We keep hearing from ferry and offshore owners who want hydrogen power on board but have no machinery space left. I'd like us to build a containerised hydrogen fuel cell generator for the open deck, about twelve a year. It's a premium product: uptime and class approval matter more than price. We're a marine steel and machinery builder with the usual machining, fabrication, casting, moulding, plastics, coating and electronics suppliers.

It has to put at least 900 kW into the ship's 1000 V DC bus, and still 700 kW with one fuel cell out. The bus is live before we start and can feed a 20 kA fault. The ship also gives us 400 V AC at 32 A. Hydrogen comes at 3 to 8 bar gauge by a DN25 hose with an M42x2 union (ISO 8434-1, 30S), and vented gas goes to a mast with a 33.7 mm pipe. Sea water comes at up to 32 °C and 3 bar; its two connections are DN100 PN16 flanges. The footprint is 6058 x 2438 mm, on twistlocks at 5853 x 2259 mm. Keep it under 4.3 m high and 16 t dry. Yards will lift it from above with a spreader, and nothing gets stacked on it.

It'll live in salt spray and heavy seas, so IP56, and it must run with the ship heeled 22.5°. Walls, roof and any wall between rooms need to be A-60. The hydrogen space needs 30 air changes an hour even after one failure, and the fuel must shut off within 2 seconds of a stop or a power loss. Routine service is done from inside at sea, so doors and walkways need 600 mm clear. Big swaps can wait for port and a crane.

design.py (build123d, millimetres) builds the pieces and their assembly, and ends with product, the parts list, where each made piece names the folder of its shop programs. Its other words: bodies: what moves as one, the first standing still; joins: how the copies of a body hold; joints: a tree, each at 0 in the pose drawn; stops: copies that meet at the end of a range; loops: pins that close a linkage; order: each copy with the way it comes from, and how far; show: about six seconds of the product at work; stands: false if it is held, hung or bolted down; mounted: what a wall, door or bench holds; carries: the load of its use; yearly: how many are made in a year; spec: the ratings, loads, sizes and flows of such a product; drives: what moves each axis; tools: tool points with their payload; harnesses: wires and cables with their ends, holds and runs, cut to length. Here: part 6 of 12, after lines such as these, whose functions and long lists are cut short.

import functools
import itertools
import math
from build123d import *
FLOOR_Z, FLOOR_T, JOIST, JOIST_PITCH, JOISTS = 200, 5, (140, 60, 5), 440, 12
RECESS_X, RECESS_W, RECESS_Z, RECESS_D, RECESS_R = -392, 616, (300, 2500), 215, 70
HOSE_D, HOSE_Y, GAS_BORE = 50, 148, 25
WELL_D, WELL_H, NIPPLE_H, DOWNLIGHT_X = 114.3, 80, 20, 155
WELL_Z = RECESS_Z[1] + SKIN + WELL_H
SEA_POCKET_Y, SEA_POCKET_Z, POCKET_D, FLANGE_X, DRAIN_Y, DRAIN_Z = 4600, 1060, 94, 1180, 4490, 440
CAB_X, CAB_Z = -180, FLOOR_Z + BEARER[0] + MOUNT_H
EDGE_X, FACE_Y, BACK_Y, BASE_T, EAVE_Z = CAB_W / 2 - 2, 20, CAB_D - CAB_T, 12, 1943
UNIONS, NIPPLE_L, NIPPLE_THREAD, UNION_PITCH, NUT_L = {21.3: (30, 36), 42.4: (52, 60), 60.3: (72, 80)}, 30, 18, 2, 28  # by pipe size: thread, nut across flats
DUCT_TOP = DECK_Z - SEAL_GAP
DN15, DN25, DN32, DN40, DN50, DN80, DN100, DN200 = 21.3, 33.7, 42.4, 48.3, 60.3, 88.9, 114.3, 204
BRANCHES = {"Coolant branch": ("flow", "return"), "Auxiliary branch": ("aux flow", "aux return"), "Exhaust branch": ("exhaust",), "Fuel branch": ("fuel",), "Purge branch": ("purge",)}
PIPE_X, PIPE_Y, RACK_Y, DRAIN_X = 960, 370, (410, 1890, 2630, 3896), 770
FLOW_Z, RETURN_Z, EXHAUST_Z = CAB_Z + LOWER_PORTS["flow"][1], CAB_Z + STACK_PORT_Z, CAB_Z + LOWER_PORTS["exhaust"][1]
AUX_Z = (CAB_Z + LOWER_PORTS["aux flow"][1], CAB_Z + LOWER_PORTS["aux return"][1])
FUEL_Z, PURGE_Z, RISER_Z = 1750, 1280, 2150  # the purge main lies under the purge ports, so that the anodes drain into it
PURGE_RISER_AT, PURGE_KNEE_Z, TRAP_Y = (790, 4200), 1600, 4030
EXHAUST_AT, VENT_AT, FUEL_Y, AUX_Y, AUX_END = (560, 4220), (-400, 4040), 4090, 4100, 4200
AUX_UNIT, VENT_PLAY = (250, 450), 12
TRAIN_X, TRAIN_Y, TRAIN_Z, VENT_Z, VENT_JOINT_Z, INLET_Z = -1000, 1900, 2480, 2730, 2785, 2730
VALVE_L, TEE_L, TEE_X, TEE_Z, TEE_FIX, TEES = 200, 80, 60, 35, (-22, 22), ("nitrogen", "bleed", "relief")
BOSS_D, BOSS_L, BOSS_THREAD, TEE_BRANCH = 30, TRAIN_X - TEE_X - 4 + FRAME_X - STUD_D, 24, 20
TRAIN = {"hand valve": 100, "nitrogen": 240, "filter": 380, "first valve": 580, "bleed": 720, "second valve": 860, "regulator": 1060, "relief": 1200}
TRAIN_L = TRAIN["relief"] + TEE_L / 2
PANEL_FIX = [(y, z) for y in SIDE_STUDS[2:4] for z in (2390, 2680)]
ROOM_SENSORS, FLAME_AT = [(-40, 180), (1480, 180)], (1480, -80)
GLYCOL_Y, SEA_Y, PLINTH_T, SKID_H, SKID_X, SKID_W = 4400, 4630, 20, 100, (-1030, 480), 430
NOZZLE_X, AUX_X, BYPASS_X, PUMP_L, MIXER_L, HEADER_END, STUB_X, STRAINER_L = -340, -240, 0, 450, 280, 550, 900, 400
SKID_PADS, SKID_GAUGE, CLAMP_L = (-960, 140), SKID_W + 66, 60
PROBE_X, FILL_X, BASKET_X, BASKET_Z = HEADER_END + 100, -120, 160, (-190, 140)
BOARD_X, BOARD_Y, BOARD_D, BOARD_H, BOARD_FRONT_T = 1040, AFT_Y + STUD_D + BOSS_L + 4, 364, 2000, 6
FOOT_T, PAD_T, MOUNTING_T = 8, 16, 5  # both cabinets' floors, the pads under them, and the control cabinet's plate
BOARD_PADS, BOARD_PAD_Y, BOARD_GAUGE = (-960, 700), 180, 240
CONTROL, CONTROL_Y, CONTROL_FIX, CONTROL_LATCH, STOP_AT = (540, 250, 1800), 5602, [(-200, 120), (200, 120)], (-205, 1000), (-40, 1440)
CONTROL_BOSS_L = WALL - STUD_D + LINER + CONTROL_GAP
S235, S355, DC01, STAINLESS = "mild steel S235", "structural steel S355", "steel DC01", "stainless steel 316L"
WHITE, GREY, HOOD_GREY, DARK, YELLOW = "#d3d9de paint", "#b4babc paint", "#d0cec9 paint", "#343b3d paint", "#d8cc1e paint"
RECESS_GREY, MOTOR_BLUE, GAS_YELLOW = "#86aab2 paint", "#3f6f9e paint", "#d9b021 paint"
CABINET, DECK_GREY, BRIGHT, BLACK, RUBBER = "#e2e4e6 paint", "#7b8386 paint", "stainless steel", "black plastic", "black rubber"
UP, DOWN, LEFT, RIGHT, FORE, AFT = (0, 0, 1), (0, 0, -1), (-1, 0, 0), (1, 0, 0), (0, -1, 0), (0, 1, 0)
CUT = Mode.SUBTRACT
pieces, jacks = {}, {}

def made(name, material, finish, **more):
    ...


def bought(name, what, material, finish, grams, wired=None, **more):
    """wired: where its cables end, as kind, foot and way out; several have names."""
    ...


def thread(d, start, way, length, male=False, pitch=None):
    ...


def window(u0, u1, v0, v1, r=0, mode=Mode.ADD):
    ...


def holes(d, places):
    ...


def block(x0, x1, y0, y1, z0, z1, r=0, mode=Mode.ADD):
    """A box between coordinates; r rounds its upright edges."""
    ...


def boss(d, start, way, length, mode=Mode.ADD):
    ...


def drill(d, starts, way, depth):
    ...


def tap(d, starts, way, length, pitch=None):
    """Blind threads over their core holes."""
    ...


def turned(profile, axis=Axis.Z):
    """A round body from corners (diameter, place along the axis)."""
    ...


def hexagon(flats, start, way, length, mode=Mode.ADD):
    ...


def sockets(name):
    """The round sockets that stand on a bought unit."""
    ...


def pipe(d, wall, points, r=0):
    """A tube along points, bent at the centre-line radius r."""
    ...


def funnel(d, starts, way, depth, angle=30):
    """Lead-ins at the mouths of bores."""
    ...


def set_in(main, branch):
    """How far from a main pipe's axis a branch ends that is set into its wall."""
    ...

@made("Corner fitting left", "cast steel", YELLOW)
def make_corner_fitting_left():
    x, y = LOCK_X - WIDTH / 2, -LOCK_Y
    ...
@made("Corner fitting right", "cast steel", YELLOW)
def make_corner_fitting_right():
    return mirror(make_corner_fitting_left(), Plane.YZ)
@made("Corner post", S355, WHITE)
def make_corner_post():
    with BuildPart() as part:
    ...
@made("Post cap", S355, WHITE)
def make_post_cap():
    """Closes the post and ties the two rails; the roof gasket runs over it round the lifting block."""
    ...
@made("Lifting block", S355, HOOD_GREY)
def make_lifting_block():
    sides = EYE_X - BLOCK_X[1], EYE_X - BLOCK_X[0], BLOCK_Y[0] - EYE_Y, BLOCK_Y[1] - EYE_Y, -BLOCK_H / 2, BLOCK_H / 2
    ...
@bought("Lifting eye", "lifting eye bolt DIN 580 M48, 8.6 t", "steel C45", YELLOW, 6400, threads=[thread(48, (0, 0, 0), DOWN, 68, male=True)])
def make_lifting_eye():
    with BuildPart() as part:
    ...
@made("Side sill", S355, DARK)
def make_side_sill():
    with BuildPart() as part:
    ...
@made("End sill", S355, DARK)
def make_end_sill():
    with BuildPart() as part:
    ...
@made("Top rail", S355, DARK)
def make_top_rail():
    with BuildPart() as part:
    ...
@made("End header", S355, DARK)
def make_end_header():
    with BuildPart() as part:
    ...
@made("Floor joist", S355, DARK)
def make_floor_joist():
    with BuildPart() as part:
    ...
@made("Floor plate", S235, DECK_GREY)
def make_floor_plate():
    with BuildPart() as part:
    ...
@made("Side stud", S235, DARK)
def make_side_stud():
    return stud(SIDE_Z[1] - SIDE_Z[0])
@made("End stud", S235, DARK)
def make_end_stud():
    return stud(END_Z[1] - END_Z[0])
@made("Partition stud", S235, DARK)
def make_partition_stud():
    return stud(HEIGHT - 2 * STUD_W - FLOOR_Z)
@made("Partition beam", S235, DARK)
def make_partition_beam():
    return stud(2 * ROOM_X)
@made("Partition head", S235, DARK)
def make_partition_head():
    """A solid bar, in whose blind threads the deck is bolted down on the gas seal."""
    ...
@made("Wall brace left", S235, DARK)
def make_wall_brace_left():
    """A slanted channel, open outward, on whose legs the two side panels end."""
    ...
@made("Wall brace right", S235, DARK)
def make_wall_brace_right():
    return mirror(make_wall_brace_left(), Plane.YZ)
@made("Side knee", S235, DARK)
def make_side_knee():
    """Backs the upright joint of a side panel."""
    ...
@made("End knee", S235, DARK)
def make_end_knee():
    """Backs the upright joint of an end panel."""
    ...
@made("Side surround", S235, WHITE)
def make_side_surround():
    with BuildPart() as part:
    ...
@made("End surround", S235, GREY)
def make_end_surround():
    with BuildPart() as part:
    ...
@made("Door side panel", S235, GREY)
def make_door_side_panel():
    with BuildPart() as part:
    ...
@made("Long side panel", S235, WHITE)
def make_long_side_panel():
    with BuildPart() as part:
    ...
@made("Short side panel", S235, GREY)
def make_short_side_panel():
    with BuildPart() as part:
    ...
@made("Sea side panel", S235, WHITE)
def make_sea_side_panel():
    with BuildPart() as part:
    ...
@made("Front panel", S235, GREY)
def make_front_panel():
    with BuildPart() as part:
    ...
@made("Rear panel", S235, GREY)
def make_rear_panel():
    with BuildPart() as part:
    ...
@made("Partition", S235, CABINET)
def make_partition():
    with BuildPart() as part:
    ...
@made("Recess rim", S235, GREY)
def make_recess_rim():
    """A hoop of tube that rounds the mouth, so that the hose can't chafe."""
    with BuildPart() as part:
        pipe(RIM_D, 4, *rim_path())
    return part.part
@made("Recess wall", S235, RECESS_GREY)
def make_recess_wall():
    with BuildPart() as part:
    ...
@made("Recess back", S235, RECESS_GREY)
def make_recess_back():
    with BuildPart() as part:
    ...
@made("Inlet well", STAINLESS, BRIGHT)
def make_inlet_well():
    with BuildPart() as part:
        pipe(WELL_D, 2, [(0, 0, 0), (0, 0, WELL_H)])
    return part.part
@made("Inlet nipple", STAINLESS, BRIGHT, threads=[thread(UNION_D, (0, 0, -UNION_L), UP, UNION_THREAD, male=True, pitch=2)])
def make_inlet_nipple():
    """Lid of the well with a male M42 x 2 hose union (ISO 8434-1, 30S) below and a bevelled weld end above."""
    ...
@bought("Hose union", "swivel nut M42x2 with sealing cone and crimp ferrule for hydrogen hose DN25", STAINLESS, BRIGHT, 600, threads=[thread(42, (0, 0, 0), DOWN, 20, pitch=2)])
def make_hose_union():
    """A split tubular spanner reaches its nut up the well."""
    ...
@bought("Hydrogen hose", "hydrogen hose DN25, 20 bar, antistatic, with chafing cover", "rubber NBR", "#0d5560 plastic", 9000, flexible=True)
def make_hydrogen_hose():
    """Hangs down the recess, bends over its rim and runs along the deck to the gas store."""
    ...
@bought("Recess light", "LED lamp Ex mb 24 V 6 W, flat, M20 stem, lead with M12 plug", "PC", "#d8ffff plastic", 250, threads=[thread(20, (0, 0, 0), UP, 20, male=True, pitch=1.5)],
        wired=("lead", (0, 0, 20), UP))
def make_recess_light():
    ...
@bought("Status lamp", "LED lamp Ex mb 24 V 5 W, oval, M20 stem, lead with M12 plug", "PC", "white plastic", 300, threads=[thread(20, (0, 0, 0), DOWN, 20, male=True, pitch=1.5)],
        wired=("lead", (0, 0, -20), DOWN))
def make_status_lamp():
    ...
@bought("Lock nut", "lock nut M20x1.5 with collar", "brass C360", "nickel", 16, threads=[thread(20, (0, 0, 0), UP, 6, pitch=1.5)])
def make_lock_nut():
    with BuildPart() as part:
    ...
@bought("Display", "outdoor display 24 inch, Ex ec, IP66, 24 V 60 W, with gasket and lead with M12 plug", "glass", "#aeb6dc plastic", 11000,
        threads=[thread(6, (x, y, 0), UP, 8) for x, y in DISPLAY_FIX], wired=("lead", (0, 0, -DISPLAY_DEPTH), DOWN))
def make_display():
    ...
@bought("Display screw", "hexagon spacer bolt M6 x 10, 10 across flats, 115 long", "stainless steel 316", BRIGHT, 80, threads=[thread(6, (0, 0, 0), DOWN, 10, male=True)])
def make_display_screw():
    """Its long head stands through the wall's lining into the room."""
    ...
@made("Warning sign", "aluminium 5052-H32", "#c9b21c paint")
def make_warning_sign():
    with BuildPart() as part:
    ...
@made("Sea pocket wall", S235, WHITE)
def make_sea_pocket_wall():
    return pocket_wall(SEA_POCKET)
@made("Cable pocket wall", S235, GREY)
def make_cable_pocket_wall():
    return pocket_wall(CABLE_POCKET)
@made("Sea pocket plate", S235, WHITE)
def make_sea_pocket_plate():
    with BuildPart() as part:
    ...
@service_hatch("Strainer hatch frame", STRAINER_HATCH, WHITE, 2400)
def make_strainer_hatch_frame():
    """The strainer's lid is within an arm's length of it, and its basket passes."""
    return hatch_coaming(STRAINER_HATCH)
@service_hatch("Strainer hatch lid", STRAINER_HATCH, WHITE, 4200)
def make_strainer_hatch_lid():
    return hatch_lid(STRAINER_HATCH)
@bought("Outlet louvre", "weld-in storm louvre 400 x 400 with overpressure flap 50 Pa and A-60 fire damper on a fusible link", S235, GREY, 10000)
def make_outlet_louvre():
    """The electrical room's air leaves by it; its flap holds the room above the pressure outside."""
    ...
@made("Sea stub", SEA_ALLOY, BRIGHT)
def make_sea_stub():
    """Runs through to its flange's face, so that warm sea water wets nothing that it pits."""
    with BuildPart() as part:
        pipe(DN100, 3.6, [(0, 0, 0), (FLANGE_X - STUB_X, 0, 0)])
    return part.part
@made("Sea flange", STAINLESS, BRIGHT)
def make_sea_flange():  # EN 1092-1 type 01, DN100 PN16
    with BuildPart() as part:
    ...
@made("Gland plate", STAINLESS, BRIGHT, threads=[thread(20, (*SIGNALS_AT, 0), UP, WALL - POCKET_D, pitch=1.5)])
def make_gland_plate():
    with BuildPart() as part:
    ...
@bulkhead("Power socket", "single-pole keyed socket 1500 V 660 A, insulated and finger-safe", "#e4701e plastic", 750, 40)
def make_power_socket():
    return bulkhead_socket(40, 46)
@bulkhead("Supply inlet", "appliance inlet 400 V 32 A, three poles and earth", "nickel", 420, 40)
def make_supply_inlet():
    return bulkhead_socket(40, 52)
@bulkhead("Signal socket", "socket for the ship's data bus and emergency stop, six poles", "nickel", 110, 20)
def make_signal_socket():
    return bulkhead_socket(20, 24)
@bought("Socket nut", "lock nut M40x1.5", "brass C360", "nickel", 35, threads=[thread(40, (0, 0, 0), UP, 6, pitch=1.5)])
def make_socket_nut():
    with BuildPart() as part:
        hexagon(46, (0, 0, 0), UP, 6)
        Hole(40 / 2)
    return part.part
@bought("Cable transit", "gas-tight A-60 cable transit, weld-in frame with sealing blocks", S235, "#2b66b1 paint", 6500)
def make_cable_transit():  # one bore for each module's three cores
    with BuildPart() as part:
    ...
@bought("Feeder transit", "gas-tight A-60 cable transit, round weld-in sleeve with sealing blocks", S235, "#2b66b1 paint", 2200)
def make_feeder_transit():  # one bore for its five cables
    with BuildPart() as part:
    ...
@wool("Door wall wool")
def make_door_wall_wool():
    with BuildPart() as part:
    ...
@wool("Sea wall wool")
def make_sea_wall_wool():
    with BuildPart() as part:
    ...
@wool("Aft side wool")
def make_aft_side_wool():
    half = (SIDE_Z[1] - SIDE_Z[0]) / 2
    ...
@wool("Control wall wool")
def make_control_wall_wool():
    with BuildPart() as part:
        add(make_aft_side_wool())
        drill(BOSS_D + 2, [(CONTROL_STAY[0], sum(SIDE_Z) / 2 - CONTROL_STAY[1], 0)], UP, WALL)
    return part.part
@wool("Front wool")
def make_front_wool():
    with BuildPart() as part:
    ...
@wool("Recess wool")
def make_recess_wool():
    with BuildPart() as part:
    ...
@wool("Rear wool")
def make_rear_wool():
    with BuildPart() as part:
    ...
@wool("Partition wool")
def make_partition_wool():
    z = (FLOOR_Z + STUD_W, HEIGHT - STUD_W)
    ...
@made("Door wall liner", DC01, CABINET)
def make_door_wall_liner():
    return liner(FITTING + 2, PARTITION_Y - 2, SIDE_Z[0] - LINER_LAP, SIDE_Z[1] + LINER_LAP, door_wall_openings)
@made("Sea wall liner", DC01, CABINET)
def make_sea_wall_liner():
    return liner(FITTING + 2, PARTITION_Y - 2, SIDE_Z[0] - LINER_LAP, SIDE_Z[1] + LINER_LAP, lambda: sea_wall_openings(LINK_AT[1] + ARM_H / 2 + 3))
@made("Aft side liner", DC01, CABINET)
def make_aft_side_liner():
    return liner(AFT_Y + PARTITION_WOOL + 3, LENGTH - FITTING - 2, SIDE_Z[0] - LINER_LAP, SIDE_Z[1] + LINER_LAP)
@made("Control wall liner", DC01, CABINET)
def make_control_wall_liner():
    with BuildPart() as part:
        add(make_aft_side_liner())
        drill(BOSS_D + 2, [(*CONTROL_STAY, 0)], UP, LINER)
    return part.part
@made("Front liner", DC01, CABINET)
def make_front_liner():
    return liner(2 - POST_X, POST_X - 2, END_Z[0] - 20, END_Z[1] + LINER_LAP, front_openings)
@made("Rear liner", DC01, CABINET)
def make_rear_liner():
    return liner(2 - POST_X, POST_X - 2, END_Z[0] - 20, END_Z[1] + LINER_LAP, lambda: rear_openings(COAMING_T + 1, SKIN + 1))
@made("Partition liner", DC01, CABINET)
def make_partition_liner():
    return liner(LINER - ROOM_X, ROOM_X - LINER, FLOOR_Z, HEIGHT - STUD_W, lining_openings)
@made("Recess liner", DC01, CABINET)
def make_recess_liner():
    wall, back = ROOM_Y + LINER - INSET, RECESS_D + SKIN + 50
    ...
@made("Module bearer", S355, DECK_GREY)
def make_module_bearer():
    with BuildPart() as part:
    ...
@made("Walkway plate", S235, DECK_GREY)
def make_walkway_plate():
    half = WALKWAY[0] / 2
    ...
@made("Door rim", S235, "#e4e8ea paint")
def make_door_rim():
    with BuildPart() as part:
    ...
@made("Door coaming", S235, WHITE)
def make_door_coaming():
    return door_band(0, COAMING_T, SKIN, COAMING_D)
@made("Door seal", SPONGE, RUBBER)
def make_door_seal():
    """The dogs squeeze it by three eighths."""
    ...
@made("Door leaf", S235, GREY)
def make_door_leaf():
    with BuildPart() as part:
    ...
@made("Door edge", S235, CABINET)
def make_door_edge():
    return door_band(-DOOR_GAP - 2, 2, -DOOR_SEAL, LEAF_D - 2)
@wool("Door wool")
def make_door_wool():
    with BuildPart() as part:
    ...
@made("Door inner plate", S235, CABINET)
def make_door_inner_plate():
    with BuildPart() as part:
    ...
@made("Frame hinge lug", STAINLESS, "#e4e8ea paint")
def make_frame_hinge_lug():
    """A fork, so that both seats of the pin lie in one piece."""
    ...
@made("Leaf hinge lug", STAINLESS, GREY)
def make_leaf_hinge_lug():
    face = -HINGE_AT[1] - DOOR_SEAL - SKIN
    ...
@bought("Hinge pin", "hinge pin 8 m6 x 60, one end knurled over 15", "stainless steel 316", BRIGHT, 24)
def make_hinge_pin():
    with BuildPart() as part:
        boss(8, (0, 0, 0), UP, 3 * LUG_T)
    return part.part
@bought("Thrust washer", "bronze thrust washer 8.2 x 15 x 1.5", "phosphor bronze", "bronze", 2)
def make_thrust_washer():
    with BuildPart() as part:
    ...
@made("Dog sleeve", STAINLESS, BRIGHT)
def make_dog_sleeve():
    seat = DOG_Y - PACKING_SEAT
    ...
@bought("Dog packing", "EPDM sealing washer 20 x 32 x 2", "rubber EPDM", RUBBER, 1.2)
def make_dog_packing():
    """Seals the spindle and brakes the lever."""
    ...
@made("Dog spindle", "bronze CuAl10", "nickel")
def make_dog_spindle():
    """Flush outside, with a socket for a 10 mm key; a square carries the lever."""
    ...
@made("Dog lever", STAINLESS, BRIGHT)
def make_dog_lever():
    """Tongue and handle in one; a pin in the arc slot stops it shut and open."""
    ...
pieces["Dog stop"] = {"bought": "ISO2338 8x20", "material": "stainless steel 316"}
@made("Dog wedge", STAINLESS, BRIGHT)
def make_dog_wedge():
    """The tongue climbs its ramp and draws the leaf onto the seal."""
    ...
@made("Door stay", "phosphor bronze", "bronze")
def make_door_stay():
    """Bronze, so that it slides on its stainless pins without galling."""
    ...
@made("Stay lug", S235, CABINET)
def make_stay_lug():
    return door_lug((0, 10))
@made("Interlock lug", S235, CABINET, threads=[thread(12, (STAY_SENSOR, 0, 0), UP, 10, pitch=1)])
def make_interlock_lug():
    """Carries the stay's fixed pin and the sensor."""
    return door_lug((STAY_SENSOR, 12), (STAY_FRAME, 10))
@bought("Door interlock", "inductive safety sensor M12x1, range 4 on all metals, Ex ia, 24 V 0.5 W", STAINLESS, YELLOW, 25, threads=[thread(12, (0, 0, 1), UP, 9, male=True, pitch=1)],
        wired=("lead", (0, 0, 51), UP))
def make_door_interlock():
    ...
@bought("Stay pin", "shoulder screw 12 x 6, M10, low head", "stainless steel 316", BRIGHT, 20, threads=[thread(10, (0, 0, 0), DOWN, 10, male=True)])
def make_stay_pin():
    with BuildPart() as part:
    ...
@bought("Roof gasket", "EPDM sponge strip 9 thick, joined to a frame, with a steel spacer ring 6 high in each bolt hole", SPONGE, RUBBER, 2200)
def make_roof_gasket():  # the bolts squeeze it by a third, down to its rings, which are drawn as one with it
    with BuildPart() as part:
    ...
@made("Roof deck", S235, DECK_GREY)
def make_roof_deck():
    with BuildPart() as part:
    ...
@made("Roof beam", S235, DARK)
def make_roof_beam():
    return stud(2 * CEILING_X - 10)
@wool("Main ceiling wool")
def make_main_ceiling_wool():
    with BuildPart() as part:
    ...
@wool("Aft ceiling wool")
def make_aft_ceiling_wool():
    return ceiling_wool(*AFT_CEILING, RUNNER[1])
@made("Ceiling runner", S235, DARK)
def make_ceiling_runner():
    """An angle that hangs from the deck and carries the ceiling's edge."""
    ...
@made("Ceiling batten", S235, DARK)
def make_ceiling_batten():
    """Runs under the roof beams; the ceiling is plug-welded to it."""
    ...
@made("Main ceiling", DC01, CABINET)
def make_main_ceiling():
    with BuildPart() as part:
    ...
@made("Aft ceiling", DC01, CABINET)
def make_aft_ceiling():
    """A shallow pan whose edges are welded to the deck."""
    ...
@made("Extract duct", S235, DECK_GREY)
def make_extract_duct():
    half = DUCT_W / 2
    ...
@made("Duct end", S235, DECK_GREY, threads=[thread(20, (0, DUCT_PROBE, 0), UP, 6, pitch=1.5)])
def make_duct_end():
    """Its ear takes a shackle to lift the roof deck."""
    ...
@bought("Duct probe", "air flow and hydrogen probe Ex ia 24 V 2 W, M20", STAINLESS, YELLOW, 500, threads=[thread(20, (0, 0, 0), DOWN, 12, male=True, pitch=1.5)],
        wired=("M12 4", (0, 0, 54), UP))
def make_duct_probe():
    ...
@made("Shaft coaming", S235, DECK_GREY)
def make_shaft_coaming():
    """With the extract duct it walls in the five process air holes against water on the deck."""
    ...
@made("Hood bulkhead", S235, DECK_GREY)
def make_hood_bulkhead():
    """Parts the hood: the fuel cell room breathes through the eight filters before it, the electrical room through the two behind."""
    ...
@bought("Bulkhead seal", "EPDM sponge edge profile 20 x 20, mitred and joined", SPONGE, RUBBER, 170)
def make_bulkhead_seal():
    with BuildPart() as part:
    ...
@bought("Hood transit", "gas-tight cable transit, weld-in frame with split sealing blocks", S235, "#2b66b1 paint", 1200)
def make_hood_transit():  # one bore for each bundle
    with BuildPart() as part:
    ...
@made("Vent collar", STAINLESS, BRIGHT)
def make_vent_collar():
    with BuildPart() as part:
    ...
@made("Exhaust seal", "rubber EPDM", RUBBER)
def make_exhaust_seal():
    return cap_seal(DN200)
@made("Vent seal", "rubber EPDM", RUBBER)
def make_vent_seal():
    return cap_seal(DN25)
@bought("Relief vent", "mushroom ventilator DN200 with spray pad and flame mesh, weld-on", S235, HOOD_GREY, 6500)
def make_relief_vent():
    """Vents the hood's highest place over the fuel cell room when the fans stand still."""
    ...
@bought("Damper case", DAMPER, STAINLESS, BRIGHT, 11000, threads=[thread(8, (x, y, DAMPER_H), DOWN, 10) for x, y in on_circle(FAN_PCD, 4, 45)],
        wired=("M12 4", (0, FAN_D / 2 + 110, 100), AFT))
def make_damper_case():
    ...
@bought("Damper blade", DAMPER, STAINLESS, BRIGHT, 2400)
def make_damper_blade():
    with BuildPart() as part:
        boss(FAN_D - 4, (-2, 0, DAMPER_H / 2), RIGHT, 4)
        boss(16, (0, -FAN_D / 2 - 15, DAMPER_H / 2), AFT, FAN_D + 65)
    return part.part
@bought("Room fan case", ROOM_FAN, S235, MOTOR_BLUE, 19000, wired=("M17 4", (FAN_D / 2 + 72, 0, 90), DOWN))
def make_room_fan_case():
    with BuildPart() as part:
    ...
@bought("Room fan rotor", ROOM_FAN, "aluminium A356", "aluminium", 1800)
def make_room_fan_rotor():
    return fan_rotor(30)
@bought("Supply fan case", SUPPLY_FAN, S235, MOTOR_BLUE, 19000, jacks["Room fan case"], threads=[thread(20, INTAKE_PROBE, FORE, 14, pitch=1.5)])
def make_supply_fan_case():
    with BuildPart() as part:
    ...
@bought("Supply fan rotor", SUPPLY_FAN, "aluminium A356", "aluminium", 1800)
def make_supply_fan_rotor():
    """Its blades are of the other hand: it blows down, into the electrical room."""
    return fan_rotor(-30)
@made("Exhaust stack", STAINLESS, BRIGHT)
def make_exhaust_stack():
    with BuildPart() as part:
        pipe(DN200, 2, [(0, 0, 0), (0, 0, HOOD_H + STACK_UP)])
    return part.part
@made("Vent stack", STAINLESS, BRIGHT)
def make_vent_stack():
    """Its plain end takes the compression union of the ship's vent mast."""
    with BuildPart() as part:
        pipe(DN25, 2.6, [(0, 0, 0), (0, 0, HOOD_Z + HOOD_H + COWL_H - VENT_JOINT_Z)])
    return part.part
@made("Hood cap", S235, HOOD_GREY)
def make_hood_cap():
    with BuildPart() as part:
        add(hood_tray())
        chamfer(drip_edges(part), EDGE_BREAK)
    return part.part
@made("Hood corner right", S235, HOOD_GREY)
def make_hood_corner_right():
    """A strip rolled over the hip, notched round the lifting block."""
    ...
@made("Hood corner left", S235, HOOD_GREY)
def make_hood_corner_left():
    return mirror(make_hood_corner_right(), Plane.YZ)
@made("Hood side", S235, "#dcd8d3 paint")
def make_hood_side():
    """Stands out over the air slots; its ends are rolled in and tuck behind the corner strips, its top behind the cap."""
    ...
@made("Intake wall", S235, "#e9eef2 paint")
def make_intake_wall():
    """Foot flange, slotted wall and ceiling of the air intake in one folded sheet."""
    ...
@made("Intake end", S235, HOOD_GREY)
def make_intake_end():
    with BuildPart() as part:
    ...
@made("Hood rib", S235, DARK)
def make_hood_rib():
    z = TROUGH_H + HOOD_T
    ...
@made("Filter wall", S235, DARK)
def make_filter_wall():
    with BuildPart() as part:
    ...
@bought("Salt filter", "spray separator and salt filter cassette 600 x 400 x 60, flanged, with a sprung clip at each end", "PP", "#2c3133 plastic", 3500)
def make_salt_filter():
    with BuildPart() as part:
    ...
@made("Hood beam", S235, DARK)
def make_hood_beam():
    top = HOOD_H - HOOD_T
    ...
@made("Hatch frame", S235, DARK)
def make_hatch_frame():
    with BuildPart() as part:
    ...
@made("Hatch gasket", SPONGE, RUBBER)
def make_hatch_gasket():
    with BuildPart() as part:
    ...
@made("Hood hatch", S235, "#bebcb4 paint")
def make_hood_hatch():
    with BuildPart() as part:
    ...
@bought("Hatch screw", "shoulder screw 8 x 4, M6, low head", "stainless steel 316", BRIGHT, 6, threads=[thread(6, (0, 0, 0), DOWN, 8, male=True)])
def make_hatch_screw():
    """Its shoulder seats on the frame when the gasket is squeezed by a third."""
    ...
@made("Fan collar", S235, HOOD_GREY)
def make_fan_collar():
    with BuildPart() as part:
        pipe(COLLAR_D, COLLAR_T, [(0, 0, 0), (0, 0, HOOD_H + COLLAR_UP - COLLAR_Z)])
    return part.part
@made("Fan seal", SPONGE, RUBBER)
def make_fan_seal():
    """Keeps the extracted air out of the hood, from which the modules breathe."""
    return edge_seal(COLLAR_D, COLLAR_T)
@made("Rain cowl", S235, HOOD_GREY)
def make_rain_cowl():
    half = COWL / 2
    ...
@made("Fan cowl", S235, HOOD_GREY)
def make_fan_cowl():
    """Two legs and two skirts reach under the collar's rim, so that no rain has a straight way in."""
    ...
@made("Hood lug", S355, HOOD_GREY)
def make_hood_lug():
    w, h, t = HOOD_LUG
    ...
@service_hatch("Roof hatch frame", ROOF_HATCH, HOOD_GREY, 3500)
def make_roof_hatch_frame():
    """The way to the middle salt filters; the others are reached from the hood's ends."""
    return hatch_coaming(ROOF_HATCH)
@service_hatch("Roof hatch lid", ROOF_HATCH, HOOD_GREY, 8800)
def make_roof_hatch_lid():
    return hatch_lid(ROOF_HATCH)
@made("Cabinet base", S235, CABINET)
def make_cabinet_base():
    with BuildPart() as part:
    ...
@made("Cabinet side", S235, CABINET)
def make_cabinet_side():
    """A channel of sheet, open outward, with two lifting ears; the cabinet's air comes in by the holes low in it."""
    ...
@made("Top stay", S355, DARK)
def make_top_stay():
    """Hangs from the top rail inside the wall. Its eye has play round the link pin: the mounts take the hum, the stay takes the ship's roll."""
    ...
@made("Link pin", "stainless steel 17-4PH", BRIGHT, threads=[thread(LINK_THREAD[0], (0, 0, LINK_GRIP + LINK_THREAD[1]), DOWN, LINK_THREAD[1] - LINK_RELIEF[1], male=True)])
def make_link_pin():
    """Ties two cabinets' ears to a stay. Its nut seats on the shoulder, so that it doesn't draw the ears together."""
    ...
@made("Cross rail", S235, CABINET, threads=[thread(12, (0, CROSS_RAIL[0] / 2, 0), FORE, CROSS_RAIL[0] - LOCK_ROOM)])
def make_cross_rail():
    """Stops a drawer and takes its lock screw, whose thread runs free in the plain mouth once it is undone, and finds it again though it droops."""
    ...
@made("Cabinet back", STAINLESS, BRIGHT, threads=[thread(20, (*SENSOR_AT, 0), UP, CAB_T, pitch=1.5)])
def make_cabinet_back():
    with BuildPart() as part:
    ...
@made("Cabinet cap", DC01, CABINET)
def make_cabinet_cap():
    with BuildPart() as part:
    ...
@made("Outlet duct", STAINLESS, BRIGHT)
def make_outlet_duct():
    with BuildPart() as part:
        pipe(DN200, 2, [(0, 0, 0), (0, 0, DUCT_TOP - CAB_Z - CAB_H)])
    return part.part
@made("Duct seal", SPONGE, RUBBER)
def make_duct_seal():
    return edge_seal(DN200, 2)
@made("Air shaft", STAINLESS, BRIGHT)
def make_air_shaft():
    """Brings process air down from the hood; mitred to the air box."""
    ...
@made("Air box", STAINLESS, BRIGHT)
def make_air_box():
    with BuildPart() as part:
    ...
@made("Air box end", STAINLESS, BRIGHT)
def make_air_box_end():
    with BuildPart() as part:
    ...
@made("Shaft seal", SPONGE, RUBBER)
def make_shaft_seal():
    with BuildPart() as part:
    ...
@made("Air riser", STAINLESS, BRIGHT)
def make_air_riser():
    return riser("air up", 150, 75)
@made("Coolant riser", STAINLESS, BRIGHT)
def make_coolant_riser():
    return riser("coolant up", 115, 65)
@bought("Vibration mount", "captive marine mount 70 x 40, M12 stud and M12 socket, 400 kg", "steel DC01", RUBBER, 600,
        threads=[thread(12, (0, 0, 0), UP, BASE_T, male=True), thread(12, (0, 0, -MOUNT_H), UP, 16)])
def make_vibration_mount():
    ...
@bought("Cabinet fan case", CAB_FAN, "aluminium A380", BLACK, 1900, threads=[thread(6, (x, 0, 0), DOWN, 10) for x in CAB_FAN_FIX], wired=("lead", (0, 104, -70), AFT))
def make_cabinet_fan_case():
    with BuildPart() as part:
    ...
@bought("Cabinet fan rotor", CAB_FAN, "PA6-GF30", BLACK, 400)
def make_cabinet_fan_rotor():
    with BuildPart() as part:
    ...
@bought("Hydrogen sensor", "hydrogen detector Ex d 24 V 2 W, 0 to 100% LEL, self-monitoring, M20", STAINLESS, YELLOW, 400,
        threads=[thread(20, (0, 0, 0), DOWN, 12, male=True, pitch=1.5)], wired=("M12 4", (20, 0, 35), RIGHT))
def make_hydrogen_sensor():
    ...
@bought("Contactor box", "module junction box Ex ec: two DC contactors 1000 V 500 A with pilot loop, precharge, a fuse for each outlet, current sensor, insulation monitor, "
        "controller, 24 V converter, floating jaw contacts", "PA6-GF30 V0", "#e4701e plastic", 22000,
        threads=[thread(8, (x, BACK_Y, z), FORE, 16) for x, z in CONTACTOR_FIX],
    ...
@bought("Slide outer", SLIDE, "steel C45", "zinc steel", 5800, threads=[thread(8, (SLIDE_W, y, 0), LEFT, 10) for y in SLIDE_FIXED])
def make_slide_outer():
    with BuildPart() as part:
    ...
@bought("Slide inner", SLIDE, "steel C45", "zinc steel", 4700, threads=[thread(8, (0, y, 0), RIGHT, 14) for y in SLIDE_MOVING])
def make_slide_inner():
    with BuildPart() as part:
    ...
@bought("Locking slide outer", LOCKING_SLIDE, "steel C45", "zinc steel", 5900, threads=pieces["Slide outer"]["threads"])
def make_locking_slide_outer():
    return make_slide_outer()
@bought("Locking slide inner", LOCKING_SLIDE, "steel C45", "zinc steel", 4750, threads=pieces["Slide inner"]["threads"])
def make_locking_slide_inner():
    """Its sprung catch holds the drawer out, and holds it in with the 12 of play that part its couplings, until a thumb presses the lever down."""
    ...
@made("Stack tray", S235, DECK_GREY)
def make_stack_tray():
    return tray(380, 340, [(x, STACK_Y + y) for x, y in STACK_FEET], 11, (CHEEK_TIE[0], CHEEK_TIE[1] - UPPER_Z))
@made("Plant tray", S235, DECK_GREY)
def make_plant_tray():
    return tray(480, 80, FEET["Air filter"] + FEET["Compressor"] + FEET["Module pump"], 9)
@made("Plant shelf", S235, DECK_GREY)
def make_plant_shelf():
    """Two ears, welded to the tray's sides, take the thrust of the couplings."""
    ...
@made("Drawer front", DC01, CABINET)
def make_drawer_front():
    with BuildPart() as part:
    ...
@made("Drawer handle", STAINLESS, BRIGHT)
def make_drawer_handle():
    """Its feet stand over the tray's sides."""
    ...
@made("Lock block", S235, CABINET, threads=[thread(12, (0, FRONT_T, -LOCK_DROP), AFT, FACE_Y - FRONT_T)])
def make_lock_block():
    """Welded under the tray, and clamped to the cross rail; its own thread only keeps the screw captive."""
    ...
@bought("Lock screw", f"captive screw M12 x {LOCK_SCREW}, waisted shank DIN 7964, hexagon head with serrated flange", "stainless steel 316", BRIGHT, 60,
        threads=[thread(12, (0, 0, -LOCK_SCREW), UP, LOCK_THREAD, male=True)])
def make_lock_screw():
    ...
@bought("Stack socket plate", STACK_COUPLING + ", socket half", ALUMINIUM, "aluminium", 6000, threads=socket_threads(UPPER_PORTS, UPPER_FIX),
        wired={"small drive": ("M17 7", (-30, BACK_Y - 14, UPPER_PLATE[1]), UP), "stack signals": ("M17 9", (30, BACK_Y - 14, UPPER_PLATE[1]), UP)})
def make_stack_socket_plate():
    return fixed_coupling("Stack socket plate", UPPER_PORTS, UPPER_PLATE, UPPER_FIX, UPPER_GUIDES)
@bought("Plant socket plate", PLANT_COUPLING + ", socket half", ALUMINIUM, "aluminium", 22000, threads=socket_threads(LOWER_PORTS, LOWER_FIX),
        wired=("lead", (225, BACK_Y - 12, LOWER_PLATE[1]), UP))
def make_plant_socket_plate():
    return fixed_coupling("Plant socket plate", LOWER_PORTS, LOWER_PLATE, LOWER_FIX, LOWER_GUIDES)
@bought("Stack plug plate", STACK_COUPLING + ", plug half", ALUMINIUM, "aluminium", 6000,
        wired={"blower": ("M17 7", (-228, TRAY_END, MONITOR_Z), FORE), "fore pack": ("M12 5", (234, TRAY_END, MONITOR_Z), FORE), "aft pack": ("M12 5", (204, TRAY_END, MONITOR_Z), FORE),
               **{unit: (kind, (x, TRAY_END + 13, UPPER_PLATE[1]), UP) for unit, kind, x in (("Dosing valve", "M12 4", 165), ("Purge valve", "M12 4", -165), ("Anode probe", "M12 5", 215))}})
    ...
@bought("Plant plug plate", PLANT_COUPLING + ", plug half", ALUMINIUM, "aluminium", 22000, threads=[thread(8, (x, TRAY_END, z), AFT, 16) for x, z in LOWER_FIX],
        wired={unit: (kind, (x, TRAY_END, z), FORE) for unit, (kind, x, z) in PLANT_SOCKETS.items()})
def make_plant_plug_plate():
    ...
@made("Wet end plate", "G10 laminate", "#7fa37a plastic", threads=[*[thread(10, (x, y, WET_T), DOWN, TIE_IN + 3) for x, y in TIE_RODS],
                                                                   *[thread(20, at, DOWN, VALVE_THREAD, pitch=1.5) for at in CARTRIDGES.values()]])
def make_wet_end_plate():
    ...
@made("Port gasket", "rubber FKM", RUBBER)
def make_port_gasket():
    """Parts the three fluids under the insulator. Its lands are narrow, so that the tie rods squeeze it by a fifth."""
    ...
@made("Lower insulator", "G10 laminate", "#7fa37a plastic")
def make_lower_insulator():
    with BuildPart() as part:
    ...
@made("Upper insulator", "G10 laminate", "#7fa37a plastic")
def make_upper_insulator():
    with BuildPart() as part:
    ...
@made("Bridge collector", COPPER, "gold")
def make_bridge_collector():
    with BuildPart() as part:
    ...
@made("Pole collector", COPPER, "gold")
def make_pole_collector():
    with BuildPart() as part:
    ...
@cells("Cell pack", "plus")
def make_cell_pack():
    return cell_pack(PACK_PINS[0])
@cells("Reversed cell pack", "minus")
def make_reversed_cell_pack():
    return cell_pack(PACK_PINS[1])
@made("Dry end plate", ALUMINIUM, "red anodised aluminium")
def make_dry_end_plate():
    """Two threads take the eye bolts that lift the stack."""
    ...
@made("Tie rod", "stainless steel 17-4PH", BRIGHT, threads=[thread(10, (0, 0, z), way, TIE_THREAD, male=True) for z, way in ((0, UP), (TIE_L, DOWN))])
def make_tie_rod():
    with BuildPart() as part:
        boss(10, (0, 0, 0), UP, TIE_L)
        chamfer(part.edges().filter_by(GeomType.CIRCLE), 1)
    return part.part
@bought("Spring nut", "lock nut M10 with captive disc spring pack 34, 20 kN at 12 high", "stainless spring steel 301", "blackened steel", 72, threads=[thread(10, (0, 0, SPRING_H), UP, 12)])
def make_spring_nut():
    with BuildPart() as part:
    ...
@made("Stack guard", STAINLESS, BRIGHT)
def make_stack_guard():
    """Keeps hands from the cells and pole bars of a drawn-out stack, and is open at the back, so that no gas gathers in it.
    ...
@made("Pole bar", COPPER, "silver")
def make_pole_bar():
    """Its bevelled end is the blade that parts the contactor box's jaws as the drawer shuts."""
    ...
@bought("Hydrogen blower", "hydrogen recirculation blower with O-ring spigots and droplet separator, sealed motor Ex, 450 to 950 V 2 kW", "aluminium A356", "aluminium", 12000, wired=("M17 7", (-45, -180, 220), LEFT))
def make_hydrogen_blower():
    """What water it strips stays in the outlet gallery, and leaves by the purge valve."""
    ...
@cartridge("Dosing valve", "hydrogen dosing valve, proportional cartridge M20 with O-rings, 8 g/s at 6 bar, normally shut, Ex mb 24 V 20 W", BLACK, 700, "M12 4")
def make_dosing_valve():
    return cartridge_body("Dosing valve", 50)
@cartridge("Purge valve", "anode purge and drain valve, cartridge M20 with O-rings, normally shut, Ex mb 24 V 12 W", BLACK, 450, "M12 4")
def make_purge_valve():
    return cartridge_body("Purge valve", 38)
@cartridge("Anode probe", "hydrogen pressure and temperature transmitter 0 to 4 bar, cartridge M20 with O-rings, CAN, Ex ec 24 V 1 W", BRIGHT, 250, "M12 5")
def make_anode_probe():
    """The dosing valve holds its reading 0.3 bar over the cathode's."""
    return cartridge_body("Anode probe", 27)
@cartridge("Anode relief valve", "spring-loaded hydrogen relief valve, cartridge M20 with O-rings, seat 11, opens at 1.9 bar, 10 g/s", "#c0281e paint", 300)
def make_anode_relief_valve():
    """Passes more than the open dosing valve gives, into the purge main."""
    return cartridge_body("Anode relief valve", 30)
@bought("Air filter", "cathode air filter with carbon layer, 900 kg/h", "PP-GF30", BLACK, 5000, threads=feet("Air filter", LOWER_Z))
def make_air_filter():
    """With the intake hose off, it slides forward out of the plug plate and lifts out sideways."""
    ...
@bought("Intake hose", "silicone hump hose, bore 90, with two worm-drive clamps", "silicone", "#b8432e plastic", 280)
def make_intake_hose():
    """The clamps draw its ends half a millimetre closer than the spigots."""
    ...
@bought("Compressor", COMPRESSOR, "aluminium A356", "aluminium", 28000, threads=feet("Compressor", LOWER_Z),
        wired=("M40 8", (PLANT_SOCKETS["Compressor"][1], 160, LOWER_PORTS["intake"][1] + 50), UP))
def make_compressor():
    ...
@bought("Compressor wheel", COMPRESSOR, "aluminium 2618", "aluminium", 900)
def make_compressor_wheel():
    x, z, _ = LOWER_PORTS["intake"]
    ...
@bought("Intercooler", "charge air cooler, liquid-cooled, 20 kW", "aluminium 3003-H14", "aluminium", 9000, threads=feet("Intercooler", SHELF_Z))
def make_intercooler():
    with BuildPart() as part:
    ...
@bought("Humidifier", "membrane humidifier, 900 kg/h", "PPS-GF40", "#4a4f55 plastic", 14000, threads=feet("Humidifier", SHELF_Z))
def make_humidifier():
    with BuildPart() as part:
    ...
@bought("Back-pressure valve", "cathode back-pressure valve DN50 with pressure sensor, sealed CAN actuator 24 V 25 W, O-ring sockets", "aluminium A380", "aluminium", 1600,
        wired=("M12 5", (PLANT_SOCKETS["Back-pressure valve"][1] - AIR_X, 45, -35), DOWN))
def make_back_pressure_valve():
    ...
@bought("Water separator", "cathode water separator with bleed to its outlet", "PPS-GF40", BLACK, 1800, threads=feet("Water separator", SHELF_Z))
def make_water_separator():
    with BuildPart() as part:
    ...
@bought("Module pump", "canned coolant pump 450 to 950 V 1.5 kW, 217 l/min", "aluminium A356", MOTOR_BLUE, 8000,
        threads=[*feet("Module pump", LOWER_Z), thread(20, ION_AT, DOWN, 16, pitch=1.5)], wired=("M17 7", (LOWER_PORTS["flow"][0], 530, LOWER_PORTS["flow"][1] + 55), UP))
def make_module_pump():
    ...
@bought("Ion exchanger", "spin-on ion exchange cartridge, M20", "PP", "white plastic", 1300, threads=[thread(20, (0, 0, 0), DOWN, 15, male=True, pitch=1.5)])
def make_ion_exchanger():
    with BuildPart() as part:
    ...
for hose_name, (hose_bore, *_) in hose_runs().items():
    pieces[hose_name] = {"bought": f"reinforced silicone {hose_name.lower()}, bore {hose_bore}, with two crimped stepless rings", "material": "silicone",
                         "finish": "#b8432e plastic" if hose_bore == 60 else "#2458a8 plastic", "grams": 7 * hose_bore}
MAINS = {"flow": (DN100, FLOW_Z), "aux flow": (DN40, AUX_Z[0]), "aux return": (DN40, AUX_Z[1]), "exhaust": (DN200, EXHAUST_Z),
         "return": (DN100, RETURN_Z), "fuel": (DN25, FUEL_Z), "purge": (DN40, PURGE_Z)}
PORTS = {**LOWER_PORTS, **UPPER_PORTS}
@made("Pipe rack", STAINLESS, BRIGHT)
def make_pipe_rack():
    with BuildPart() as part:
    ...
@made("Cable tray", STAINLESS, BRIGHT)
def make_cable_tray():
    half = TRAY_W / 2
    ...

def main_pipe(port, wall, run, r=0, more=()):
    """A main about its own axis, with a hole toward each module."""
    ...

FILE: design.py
@made("Coolant flow main", STAINLESS, BRIGHT)
def make_coolant_flow_main():
    with BuildPart() as part:
        add(main_pipe("flow", 3.6, [(0, GLYCOL_Y, 0), (HEADER_END - PIPE_X, GLYCOL_Y, 0)], 230))
        drill(DN25 + 0.2, [(PROBE_X - PIPE_X, GLYCOL_Y, 0)], FORE, DN100)
    return part.part


@made("Coolant return main", STAINLESS, BRIGHT)
def make_coolant_return_main():
    return main_pipe("return", 3.6, [(0, GLYCOL_Y, 0), (HEADER_END - PIPE_X, GLYCOL_Y, 0)], 230)


@made("Auxiliary main", STAINLESS, BRIGHT)
def make_auxiliary_main():
    return main_pipe("aux flow", 2.6, [(0, AUX_END, 0)], more=[(AUX_Y, DN25)])


@made("Fuel main", STAINLESS, GAS_YELLOW)
def make_fuel_main():
    return main_pipe("fuel", 2.6, [(0, FUEL_Y, 0), (0, FUEL_Y, RISER_Z - FUEL_Z)], 70)


@made("Purge main", STAINLESS, BRIGHT)
def make_purge_main():
    """Its riser leans out past the coolant return."""
    x, y = PURGE_RISER_AT
    with BuildPart() as part:
        add(main_pipe("purge", 2.6, [(0, y, 0), *[(x - PIPE_X, y, z - PURGE_Z) for z in (PURGE_KNEE_Z, RISER_Z)]], 100))
        drill(28, [(0, TRAP_Y, 0)], DOWN, DN40)
    return part.part


@bought("Drain trap", "gas-tight float trap DN25 with check valve, one plain and one saddled weld end", STAINLESS, BRIGHT, 1500)
def make_drain_trap():
    """Lets the anodes' water down from the purge main into the exhaust main, which drains overboard."""
    top = PURGE_Z - EXHAUST_Z - set_in(DN200, DN25)
    with BuildPart() as part:
        turned([(28, 0), (DN25, 0), (DN25, 45), (110, 65), (110, 160), (DN25, 180), (DN25, top), (28, top), (28, 178), (104, 158), (104, 67), (28, 47)])
        drill(DN40, [(0, -DN25, top)], AFT, 2 * DN25)
    return part.part


@made("Exhaust main", STAINLESS, BRIGHT)
def make_exhaust_main():
    with BuildPart() as part:
        add(main_pipe("exhaust", 2, [(0, EXHAUST_AT[1] + DN200, 0)]))
        split(bisect_by=Plane((0, EXHAUST_AT[1], 0), z_dir=(1, -1, 0)))
        drill(DN25 + 0.2, [(0, TRAP_Y, 0)], UP, DN200)
    return part.part


@made("Exhaust elbow", STAINLESS, BRIGHT)
def make_exhaust_elbow():
    reach = PIPE_X - EXHAUST_AT[0]
    with BuildPart() as part:
        pipe(DN200, 2, [(-DN200, 0, 0), (reach + DN200, 0, 0)])
        split(bisect_by=Plane((reach, 0, 0), z_dir=(-1, 1, 0)))
        split(bisect_by=Plane((0, 0, 0), z_dir=(1, 0, -1)))
        drill(DN25 + 0.2, [(DRAIN_X - EXHAUST_AT[0], 0, 0)], DOWN, DN200)
    return part.part


@made("Exhaust riser", STAINLESS, BRIGHT)
def make_exhaust_riser():
    with BuildPart() as part:
        pipe(DN200, 2, [(0, 0, -DN200), (0, 0, DUCT_TOP - EXHAUST_Z)])
        split(bisect_by=Plane((0, 0, 0), z_dir=(-1, 0, 1)))
    return part.part


def pipe_cap(d):
    with BuildPart() as part:
        with BuildSketch():
            Circle(math.floor(d) / 2)
        extrude(amount=3)
    return part.part


@made("Cap DN25", STAINLESS, BRIGHT)
def make_cap_dn25():
    return pipe_cap(DN25)


@made("Cap DN40", STAINLESS, BRIGHT)
def make_cap_dn40():
    return pipe_cap(DN40)


@made("Cap DN100", STAINLESS, BRIGHT)
def make_cap_dn100():
    return pipe_cap(DN100)


@made("Cap DN200", STAINLESS, BRIGHT)
def make_cap_dn200():
    return pipe_cap(DN200)


def branch_mouth(port):
    """The open face of a branch's union nut, from its main's axis."""
    return CAB_X + BACK_Y + NIPPLE_L - NIPPLE_THREAD - PIPE_X, 0, CAB_Z + PORTS[port][1] - MAINS[port][1]


def make_branch(name):
    """A metal hose, welded into its main, whose union nut screws on a nipple of the module's socket plate and holds the end thrust."""
    port = BRANCHES[name][0]
    main, d, mouth = MAINS[port][0], PORTS[port][2], branch_mouth(port)
    (size, flats), start, end, drop = UNIONS[d], -set_in(main, d), mouth[0] + NIPPLE_THREAD, mouth[2]
    with BuildPart() as part:
        hexagon(flats, mouth, RIGHT, NUT_L)
        drill(size, [mouth], RIGHT, NIPPLE_THREAD)
        drill(d - 3, [mouth], RIGHT, NUT_L)
        if drop:
            pipe(d, 2, [(start, 0, 0), (-125, 0, 0), (-125, 0, drop), (end, 0, drop)], 70)
        else:
            pipe(d, 2, [(start, 0, 0), (end, 0, 0)])
            pipe(d + 8, 5, [(end + 20, 0, 0), (-main / 2 - 15, 0, 0)])
        if port == "fuel":
            pipe(30, 5, [(-28, 0, 0), (-54, 0, 0)])  # shuts at three times the module's demand, 10.8 g/s, so that the open dosing valve's 8 g/s doesn't trip it
    return part.part


for branch_name, (branch_port, *_) in BRANCHES.items():
    branch_d = PORTS[branch_port][2]
    pieces[branch_name] = {
        "bought": f"braided metal hose with pipe end {branch_d} and O-ring union nut M{UNIONS[branch_d][0]}x{UNION_PITCH}, {branch_name.lower()}" + " with excess-flow valve" * (branch_port == "fuel"),
        "material": STAINLESS, "finish": BRIGHT, "grams": round(20 * branch_d), "threads": [thread(UNIONS[branch_d][0], branch_mouth(branch_port), RIGHT, NIPPLE_THREAD, pitch=UNION_PITCH)]}


def bent_pipe(d, points, r, wall=2.6):
    """A pipe about its first end."""
    with BuildPart() as part:
        pipe(d, wall, [Vector(p) - Vector(points[0]) for p in points], r)
    return part.part


RUNS = {
    "Drain pipe": [(DRAIN_X, EXHAUST_AT[1], EXHAUST_Z - set_in(DN200, DN25)), (DRAIN_X, EXHAUST_AT[1], DRAIN_Z), (DRAIN_X, DRAIN_Y, DRAIN_Z), (FLANGE_X, DRAIN_Y, DRAIN_Z)],
    "Gas inlet pipe": [(RECESS_X, HOSE_Y, WELL_Z + NIPPLE_H), (RECESS_X, HOSE_Y, INLET_Z), (RECESS_X, 420, INLET_Z), (TRAIN_X, 420, INLET_Z),
                       (TRAIN_X, TRAIN_Y - 450, INLET_Z), (TRAIN_X, TRAIN_Y - 450 + INLET_Z - TRAIN_Z, TRAIN_Z), (TRAIN_X, TRAIN_Y, TRAIN_Z)],
    "Gas feed pipe": [(TRAIN_X, TRAIN_Y + TRAIN_L, TRAIN_Z), (TRAIN_X, FUEL_Y, TRAIN_Z), (PIPE_X, FUEL_Y, TRAIN_Z), (PIPE_X, FUEL_Y, RISER_Z)],
    "Vent pipe": [(TRAIN_X, TRAIN_Y + TRAIN["bleed"] - 50, VENT_Z), (TRAIN_X, VENT_AT[1], VENT_Z), (PURGE_RISER_AT[0], VENT_AT[1], VENT_Z),
                  (*PURGE_RISER_AT, RISER_Z + 280), (*PURGE_RISER_AT, RISER_Z)],
    "Auxiliary suction pipe": [(AUX_X, GLYCOL_Y - set_in(DN100, DN25), FLOW_Z), (AUX_X, AUX_Y, FLOW_Z), (AUX_X + 200, AUX_Y, FLOW_Z),
                               (AUX_X + 200 + AUX_Z[0] - FLOW_Z, AUX_Y, AUX_Z[0]), (AUX_UNIT[0], AUX_Y, AUX_Z[0])],
    "Auxiliary return pipe": [(AUX_X, GLYCOL_Y - set_in(DN100, DN25), RETURN_Z), (AUX_X, AUX_Y, RETURN_Z), (AUX_X, AUX_Y, AUX_Z[1]), (AUX_UNIT[0], AUX_Y, AUX_Z[1])],
}


@made("Drain pipe", STAINLESS, BRIGHT)
def make_drain_pipe():
    return bent_pipe(DN25, RUNS["Drain pipe"], 70)


# ================================================================ Gas train, about its inlet

@made("Gas inlet pipe", STAINLESS, GAS_YELLOW)
def make_gas_inlet_pipe():
    return bent_pipe(DN25, RUNS["Gas inlet pipe"], 70)


@made("Gas feed pipe", STAINLESS, GAS_YELLOW)
def make_gas_feed_pipe():
    return bent_pipe(DN25, RUNS["Gas feed pipe"], 70)


@made("Vent pipe", STAINLESS, BRIGHT)
def make_vent_pipe():
    start = Vector(RUNS["Vent pipe"][0])
    with BuildPart() as part:
        add(bent_pipe(DN40, RUNS["Vent pipe"], 100))
        drill(DN25 + 0.2, [Vector(TRAIN_X, TRAIN_Y + TRAIN[tee], VENT_Z) - start for tee in ("bleed", "relief")], DOWN, DN40)
        drill(DN25 + 0.2, [Vector(*VENT_AT, VENT_Z) - start], UP, DN40)
    return part.part


@bought("Vent union", "weld-in plug socket with lead-in and two FKM O-rings for pipe 33.7", STAINLESS, BRIGHT, 550)
def make_vent_union():
    with BuildPart() as part:
        boss(DN25, (0, 0, 0), DOWN, VENT_JOINT_Z - VENT_Z - set_in(DN40, DN25))
        hexagon(50, (0, 0, -10), UP, 42)
        drill(DN25 + 0.1, [(0, 0, 0)], UP, 32)
        funnel(DN25 + 0.1, [(0, 0, 32)], DOWN, 7)
        Hole(14)
    return part.part


def wall_boss(length):
    """Welded to a stud, it reaches through the lining."""
    with BuildPart() as part:
        boss(BOSS_D, (0, 0, 0), UP, length)
        chamfer(part.edges().sort_by(Axis.Z)[-1], 1)
        tap(10, [(0, 0, length)], DOWN, BOSS_THREAD)
    return part.part


@made("Panel boss", S235, DARK)
def make_panel_boss():
    return wall_boss(BOSS_L)


@made("Cabinet boss", S235, DARK)
def make_cabinet_boss():
    return wall_boss(CONTROL_BOSS_L)


@made("Gas panel", STAINLESS, BRIGHT, threads=[thread(20, (*p, 0), UP, 4, pitch=1.5) for p in (*ROOM_SENSORS, FLAME_AT)])
def make_gas_panel():
    with BuildPart() as part:
        with BuildSketch():
            window(-90, 1530, -125, 235, 15)
            holes(20, [*ROOM_SENSORS, FLAME_AT])
            holes(11, [(y - TRAIN_Y, z - TRAIN_Z) for y, z in PANEL_FIX])
            holes(9, [(TRAIN[tee], z) for tee in TEES for z in TEE_FIX])
        extrude(amount=4)
    return part.part


@bought("Flame detector", "infrared hydrogen flame detector Ex d 24 V 4 W, M20", STAINLESS, "#c0281e paint", 1100, threads=[thread(20, (0, 0, 0), DOWN, 12, male=True, pitch=1.5)],
        wired=("M12 4", (38, 0, 35), RIGHT))
def make_flame_detector():
    with BuildPart() as part:
        boss(20, (0, 0, 0), DOWN, 12)
        hexagon(32, (0, 0, 0), UP, 14)
        boss(76, (0, 0, 14), UP, 80)
        drill(56, [(0, 0, 94)], DOWN, 6)
        sockets("Flame detector")
    return part.part


@made("Gas tee", STAINLESS, BRIGHT)
def make_gas_tee():
    with BuildPart() as part:
        block(-TEE_X, 30, -TEE_L / 2, TEE_L / 2, -TEE_Z, TEE_Z)
        drill(GAS_BORE, [(0, -TEE_L / 2, 0)], AFT, TEE_L)
        drill(TEE_BRANCH, [(0, 0, 0)], UP, TEE_Z)
        tap(8, [(-TEE_X, 0, z) for z in TEE_FIX], RIGHT, 16)
    return part.part


def weld_ends():
    boss(DN25, (0, -VALVE_L / 2, 0), AFT, VALVE_L)


def valve_bore():
    drill(25, [(0, -VALVE_L / 2, 0)], AFT, VALVE_L)


def ball_valve_body():
    weld_ends()
    block(-34, 34, -42, 42, -34, 34, r=8)
    boss(34, (0, 0, 0), UP, 60)


def ball_seat():
    valve_bore()
    Sphere(22.1, mode=CUT)
    drill(12.1, [(0, 0, 0)], UP, 200)


def valve_ball(stem):
    Sphere(22)
    boss(12, (0, 0, 0), UP, stem)
    valve_bore()


HAND_VALVE = "hydrogen ball valve DN25 PN40, weld ends, lockable lever"
GAS_VALVE = "hydrogen ball valve DN25 PN40, weld ends, spring-return actuator Ex 24 V 30 W, 30 N m, 15 s by motor, 1 s by spring"


@bought("Hand valve body", HAND_VALVE, STAINLESS, BRIGHT, 2200)
def make_hand_valve_body():
    with BuildPart() as part:
        ball_valve_body()
        ball_seat()
    return part.part


@bought("Hand valve ball", HAND_VALVE, STAINLESS, "#c0281e paint", 500)
def make_hand_valve_ball():
    with BuildPart() as part:
        valve_ball(68)
        block(-12, 12, -170, 14, 62, 68, r=8)
    return part.part


@bought("Gas valve body", GAS_VALVE, STAINLESS, MOTOR_BLUE, 6000, wired=("M12 4", (0, 60, 145), AFT))
def make_gas_valve_body():
    with BuildPart() as part:
        ball_valve_body()
        block(-42, 42, -60, 60, 60, 170, r=14)
        ball_seat()
        sockets("Gas valve body")
    return part.part


@bought("Gas valve ball", GAS_VALVE, STAINLESS, YELLOW, 400)
def make_gas_valve_ball():
    with BuildPart() as part:
        valve_ball(180)
        block(-8, 8, -35, 35, 172, 188, r=5)
    return part.part


@bought("Gas filter", "hydrogen filter DN25 PN40, 5 micron, weld ends", STAINLESS, BRIGHT, 3500)
def make_gas_filter():
    with BuildPart() as part:
        weld_ends()
        boss(84, (0, 0, -35), UP, 170)
        hexagon(36, (0, 0, 135), UP, 16)
        valve_bore()
    return part.part


@bought("Gas regulator", "hydrogen pressure regulator DN25, 6 bar, 80 kg/h, weld ends, with gauge", STAINLESS, BRIGHT, 6500)
def make_gas_regulator():
    with BuildPart() as part:
        weld_ends()
        boss(80, (0, 0, -40), UP, 90)
        boss(110, (0, 0, 50), UP, 28)
        boss(50, (0, 0, 78), UP, 90)
        boss(16, (0, 0, 0), RIGHT, 60)
        boss(63, (58, 0, 0), RIGHT, 26)
        valve_bore()
    return part.part


@bought("Relief valve", "hydrogen relief valve DN25, 9 bar, weld ends", STAINLESS, BRIGHT, 2800)
def make_relief_valve():
    with BuildPart() as part:
        weld_ends()
        hexagon(60, (0, -45, 0), AFT, 90)
        boss(42, (0, 0, 0), UP, 120)
        drill(25, [(0, -VALVE_L / 2, 0), (0, 5, 0)], AFT, VALVE_L / 2 - 5)
    return part.part


@bought("Nitrogen port", "nitrogen purge coupling with check valve and pressure transmitter Ex ia 0 to 16 bar, weld end", STAINLESS, BRIGHT, 1100, wired=("M12 4", (0, 0, 160), UP))
def make_nitrogen_port():
    with BuildPart() as part:
        boss(DN25, (0, 0, 0), UP, 60)
        hexagon(40, (0, 0, 50), UP, 40)
        boss(27, (0, 0, 90), UP, 70)
        boss(24, (0, 0, 70), RIGHT, 70)
        drill(20, [(0, 0, 0)], UP, 60)
        sockets("Nitrogen port")
    return part.part


# ================================================================ Cooling skid

SKID_Z = FLOOR_Z + PLINTH_T + SKID_H
EXCHANGER_X = NOZZLE_X - 80


def floor_pad(width, length, t, gauge):
    """Welded to the floor, so that no bolt pierces it."""
    with BuildPart() as part:
        with BuildSketch():
            RectangleRounded(width, length, 5)
            holes(12, [(0, -gauge / 2), (0, gauge / 2)])
        extrude(amount=t)
    return part.part


@made("Skid pad", S235, DECK_GREY)
def make_skid_pad():
    return floor_pad(50, SKID_GAUGE + 50, PLINTH_T, SKID_GAUGE)


@made("Board pad", S235, DECK_GREY)
def make_board_pad():
    return floor_pad(50, BOARD_D + 4, PAD_T, BOARD_GAUGE)


@made("Control pad", S235, DECK_GREY)
def make_control_pad():
    return floor_pad(2 * CONTROL_FIX[0][1], CONTROL[0], PAD_T, CONTROL_FIX[1][0] - CONTROL_FIX[0][0])
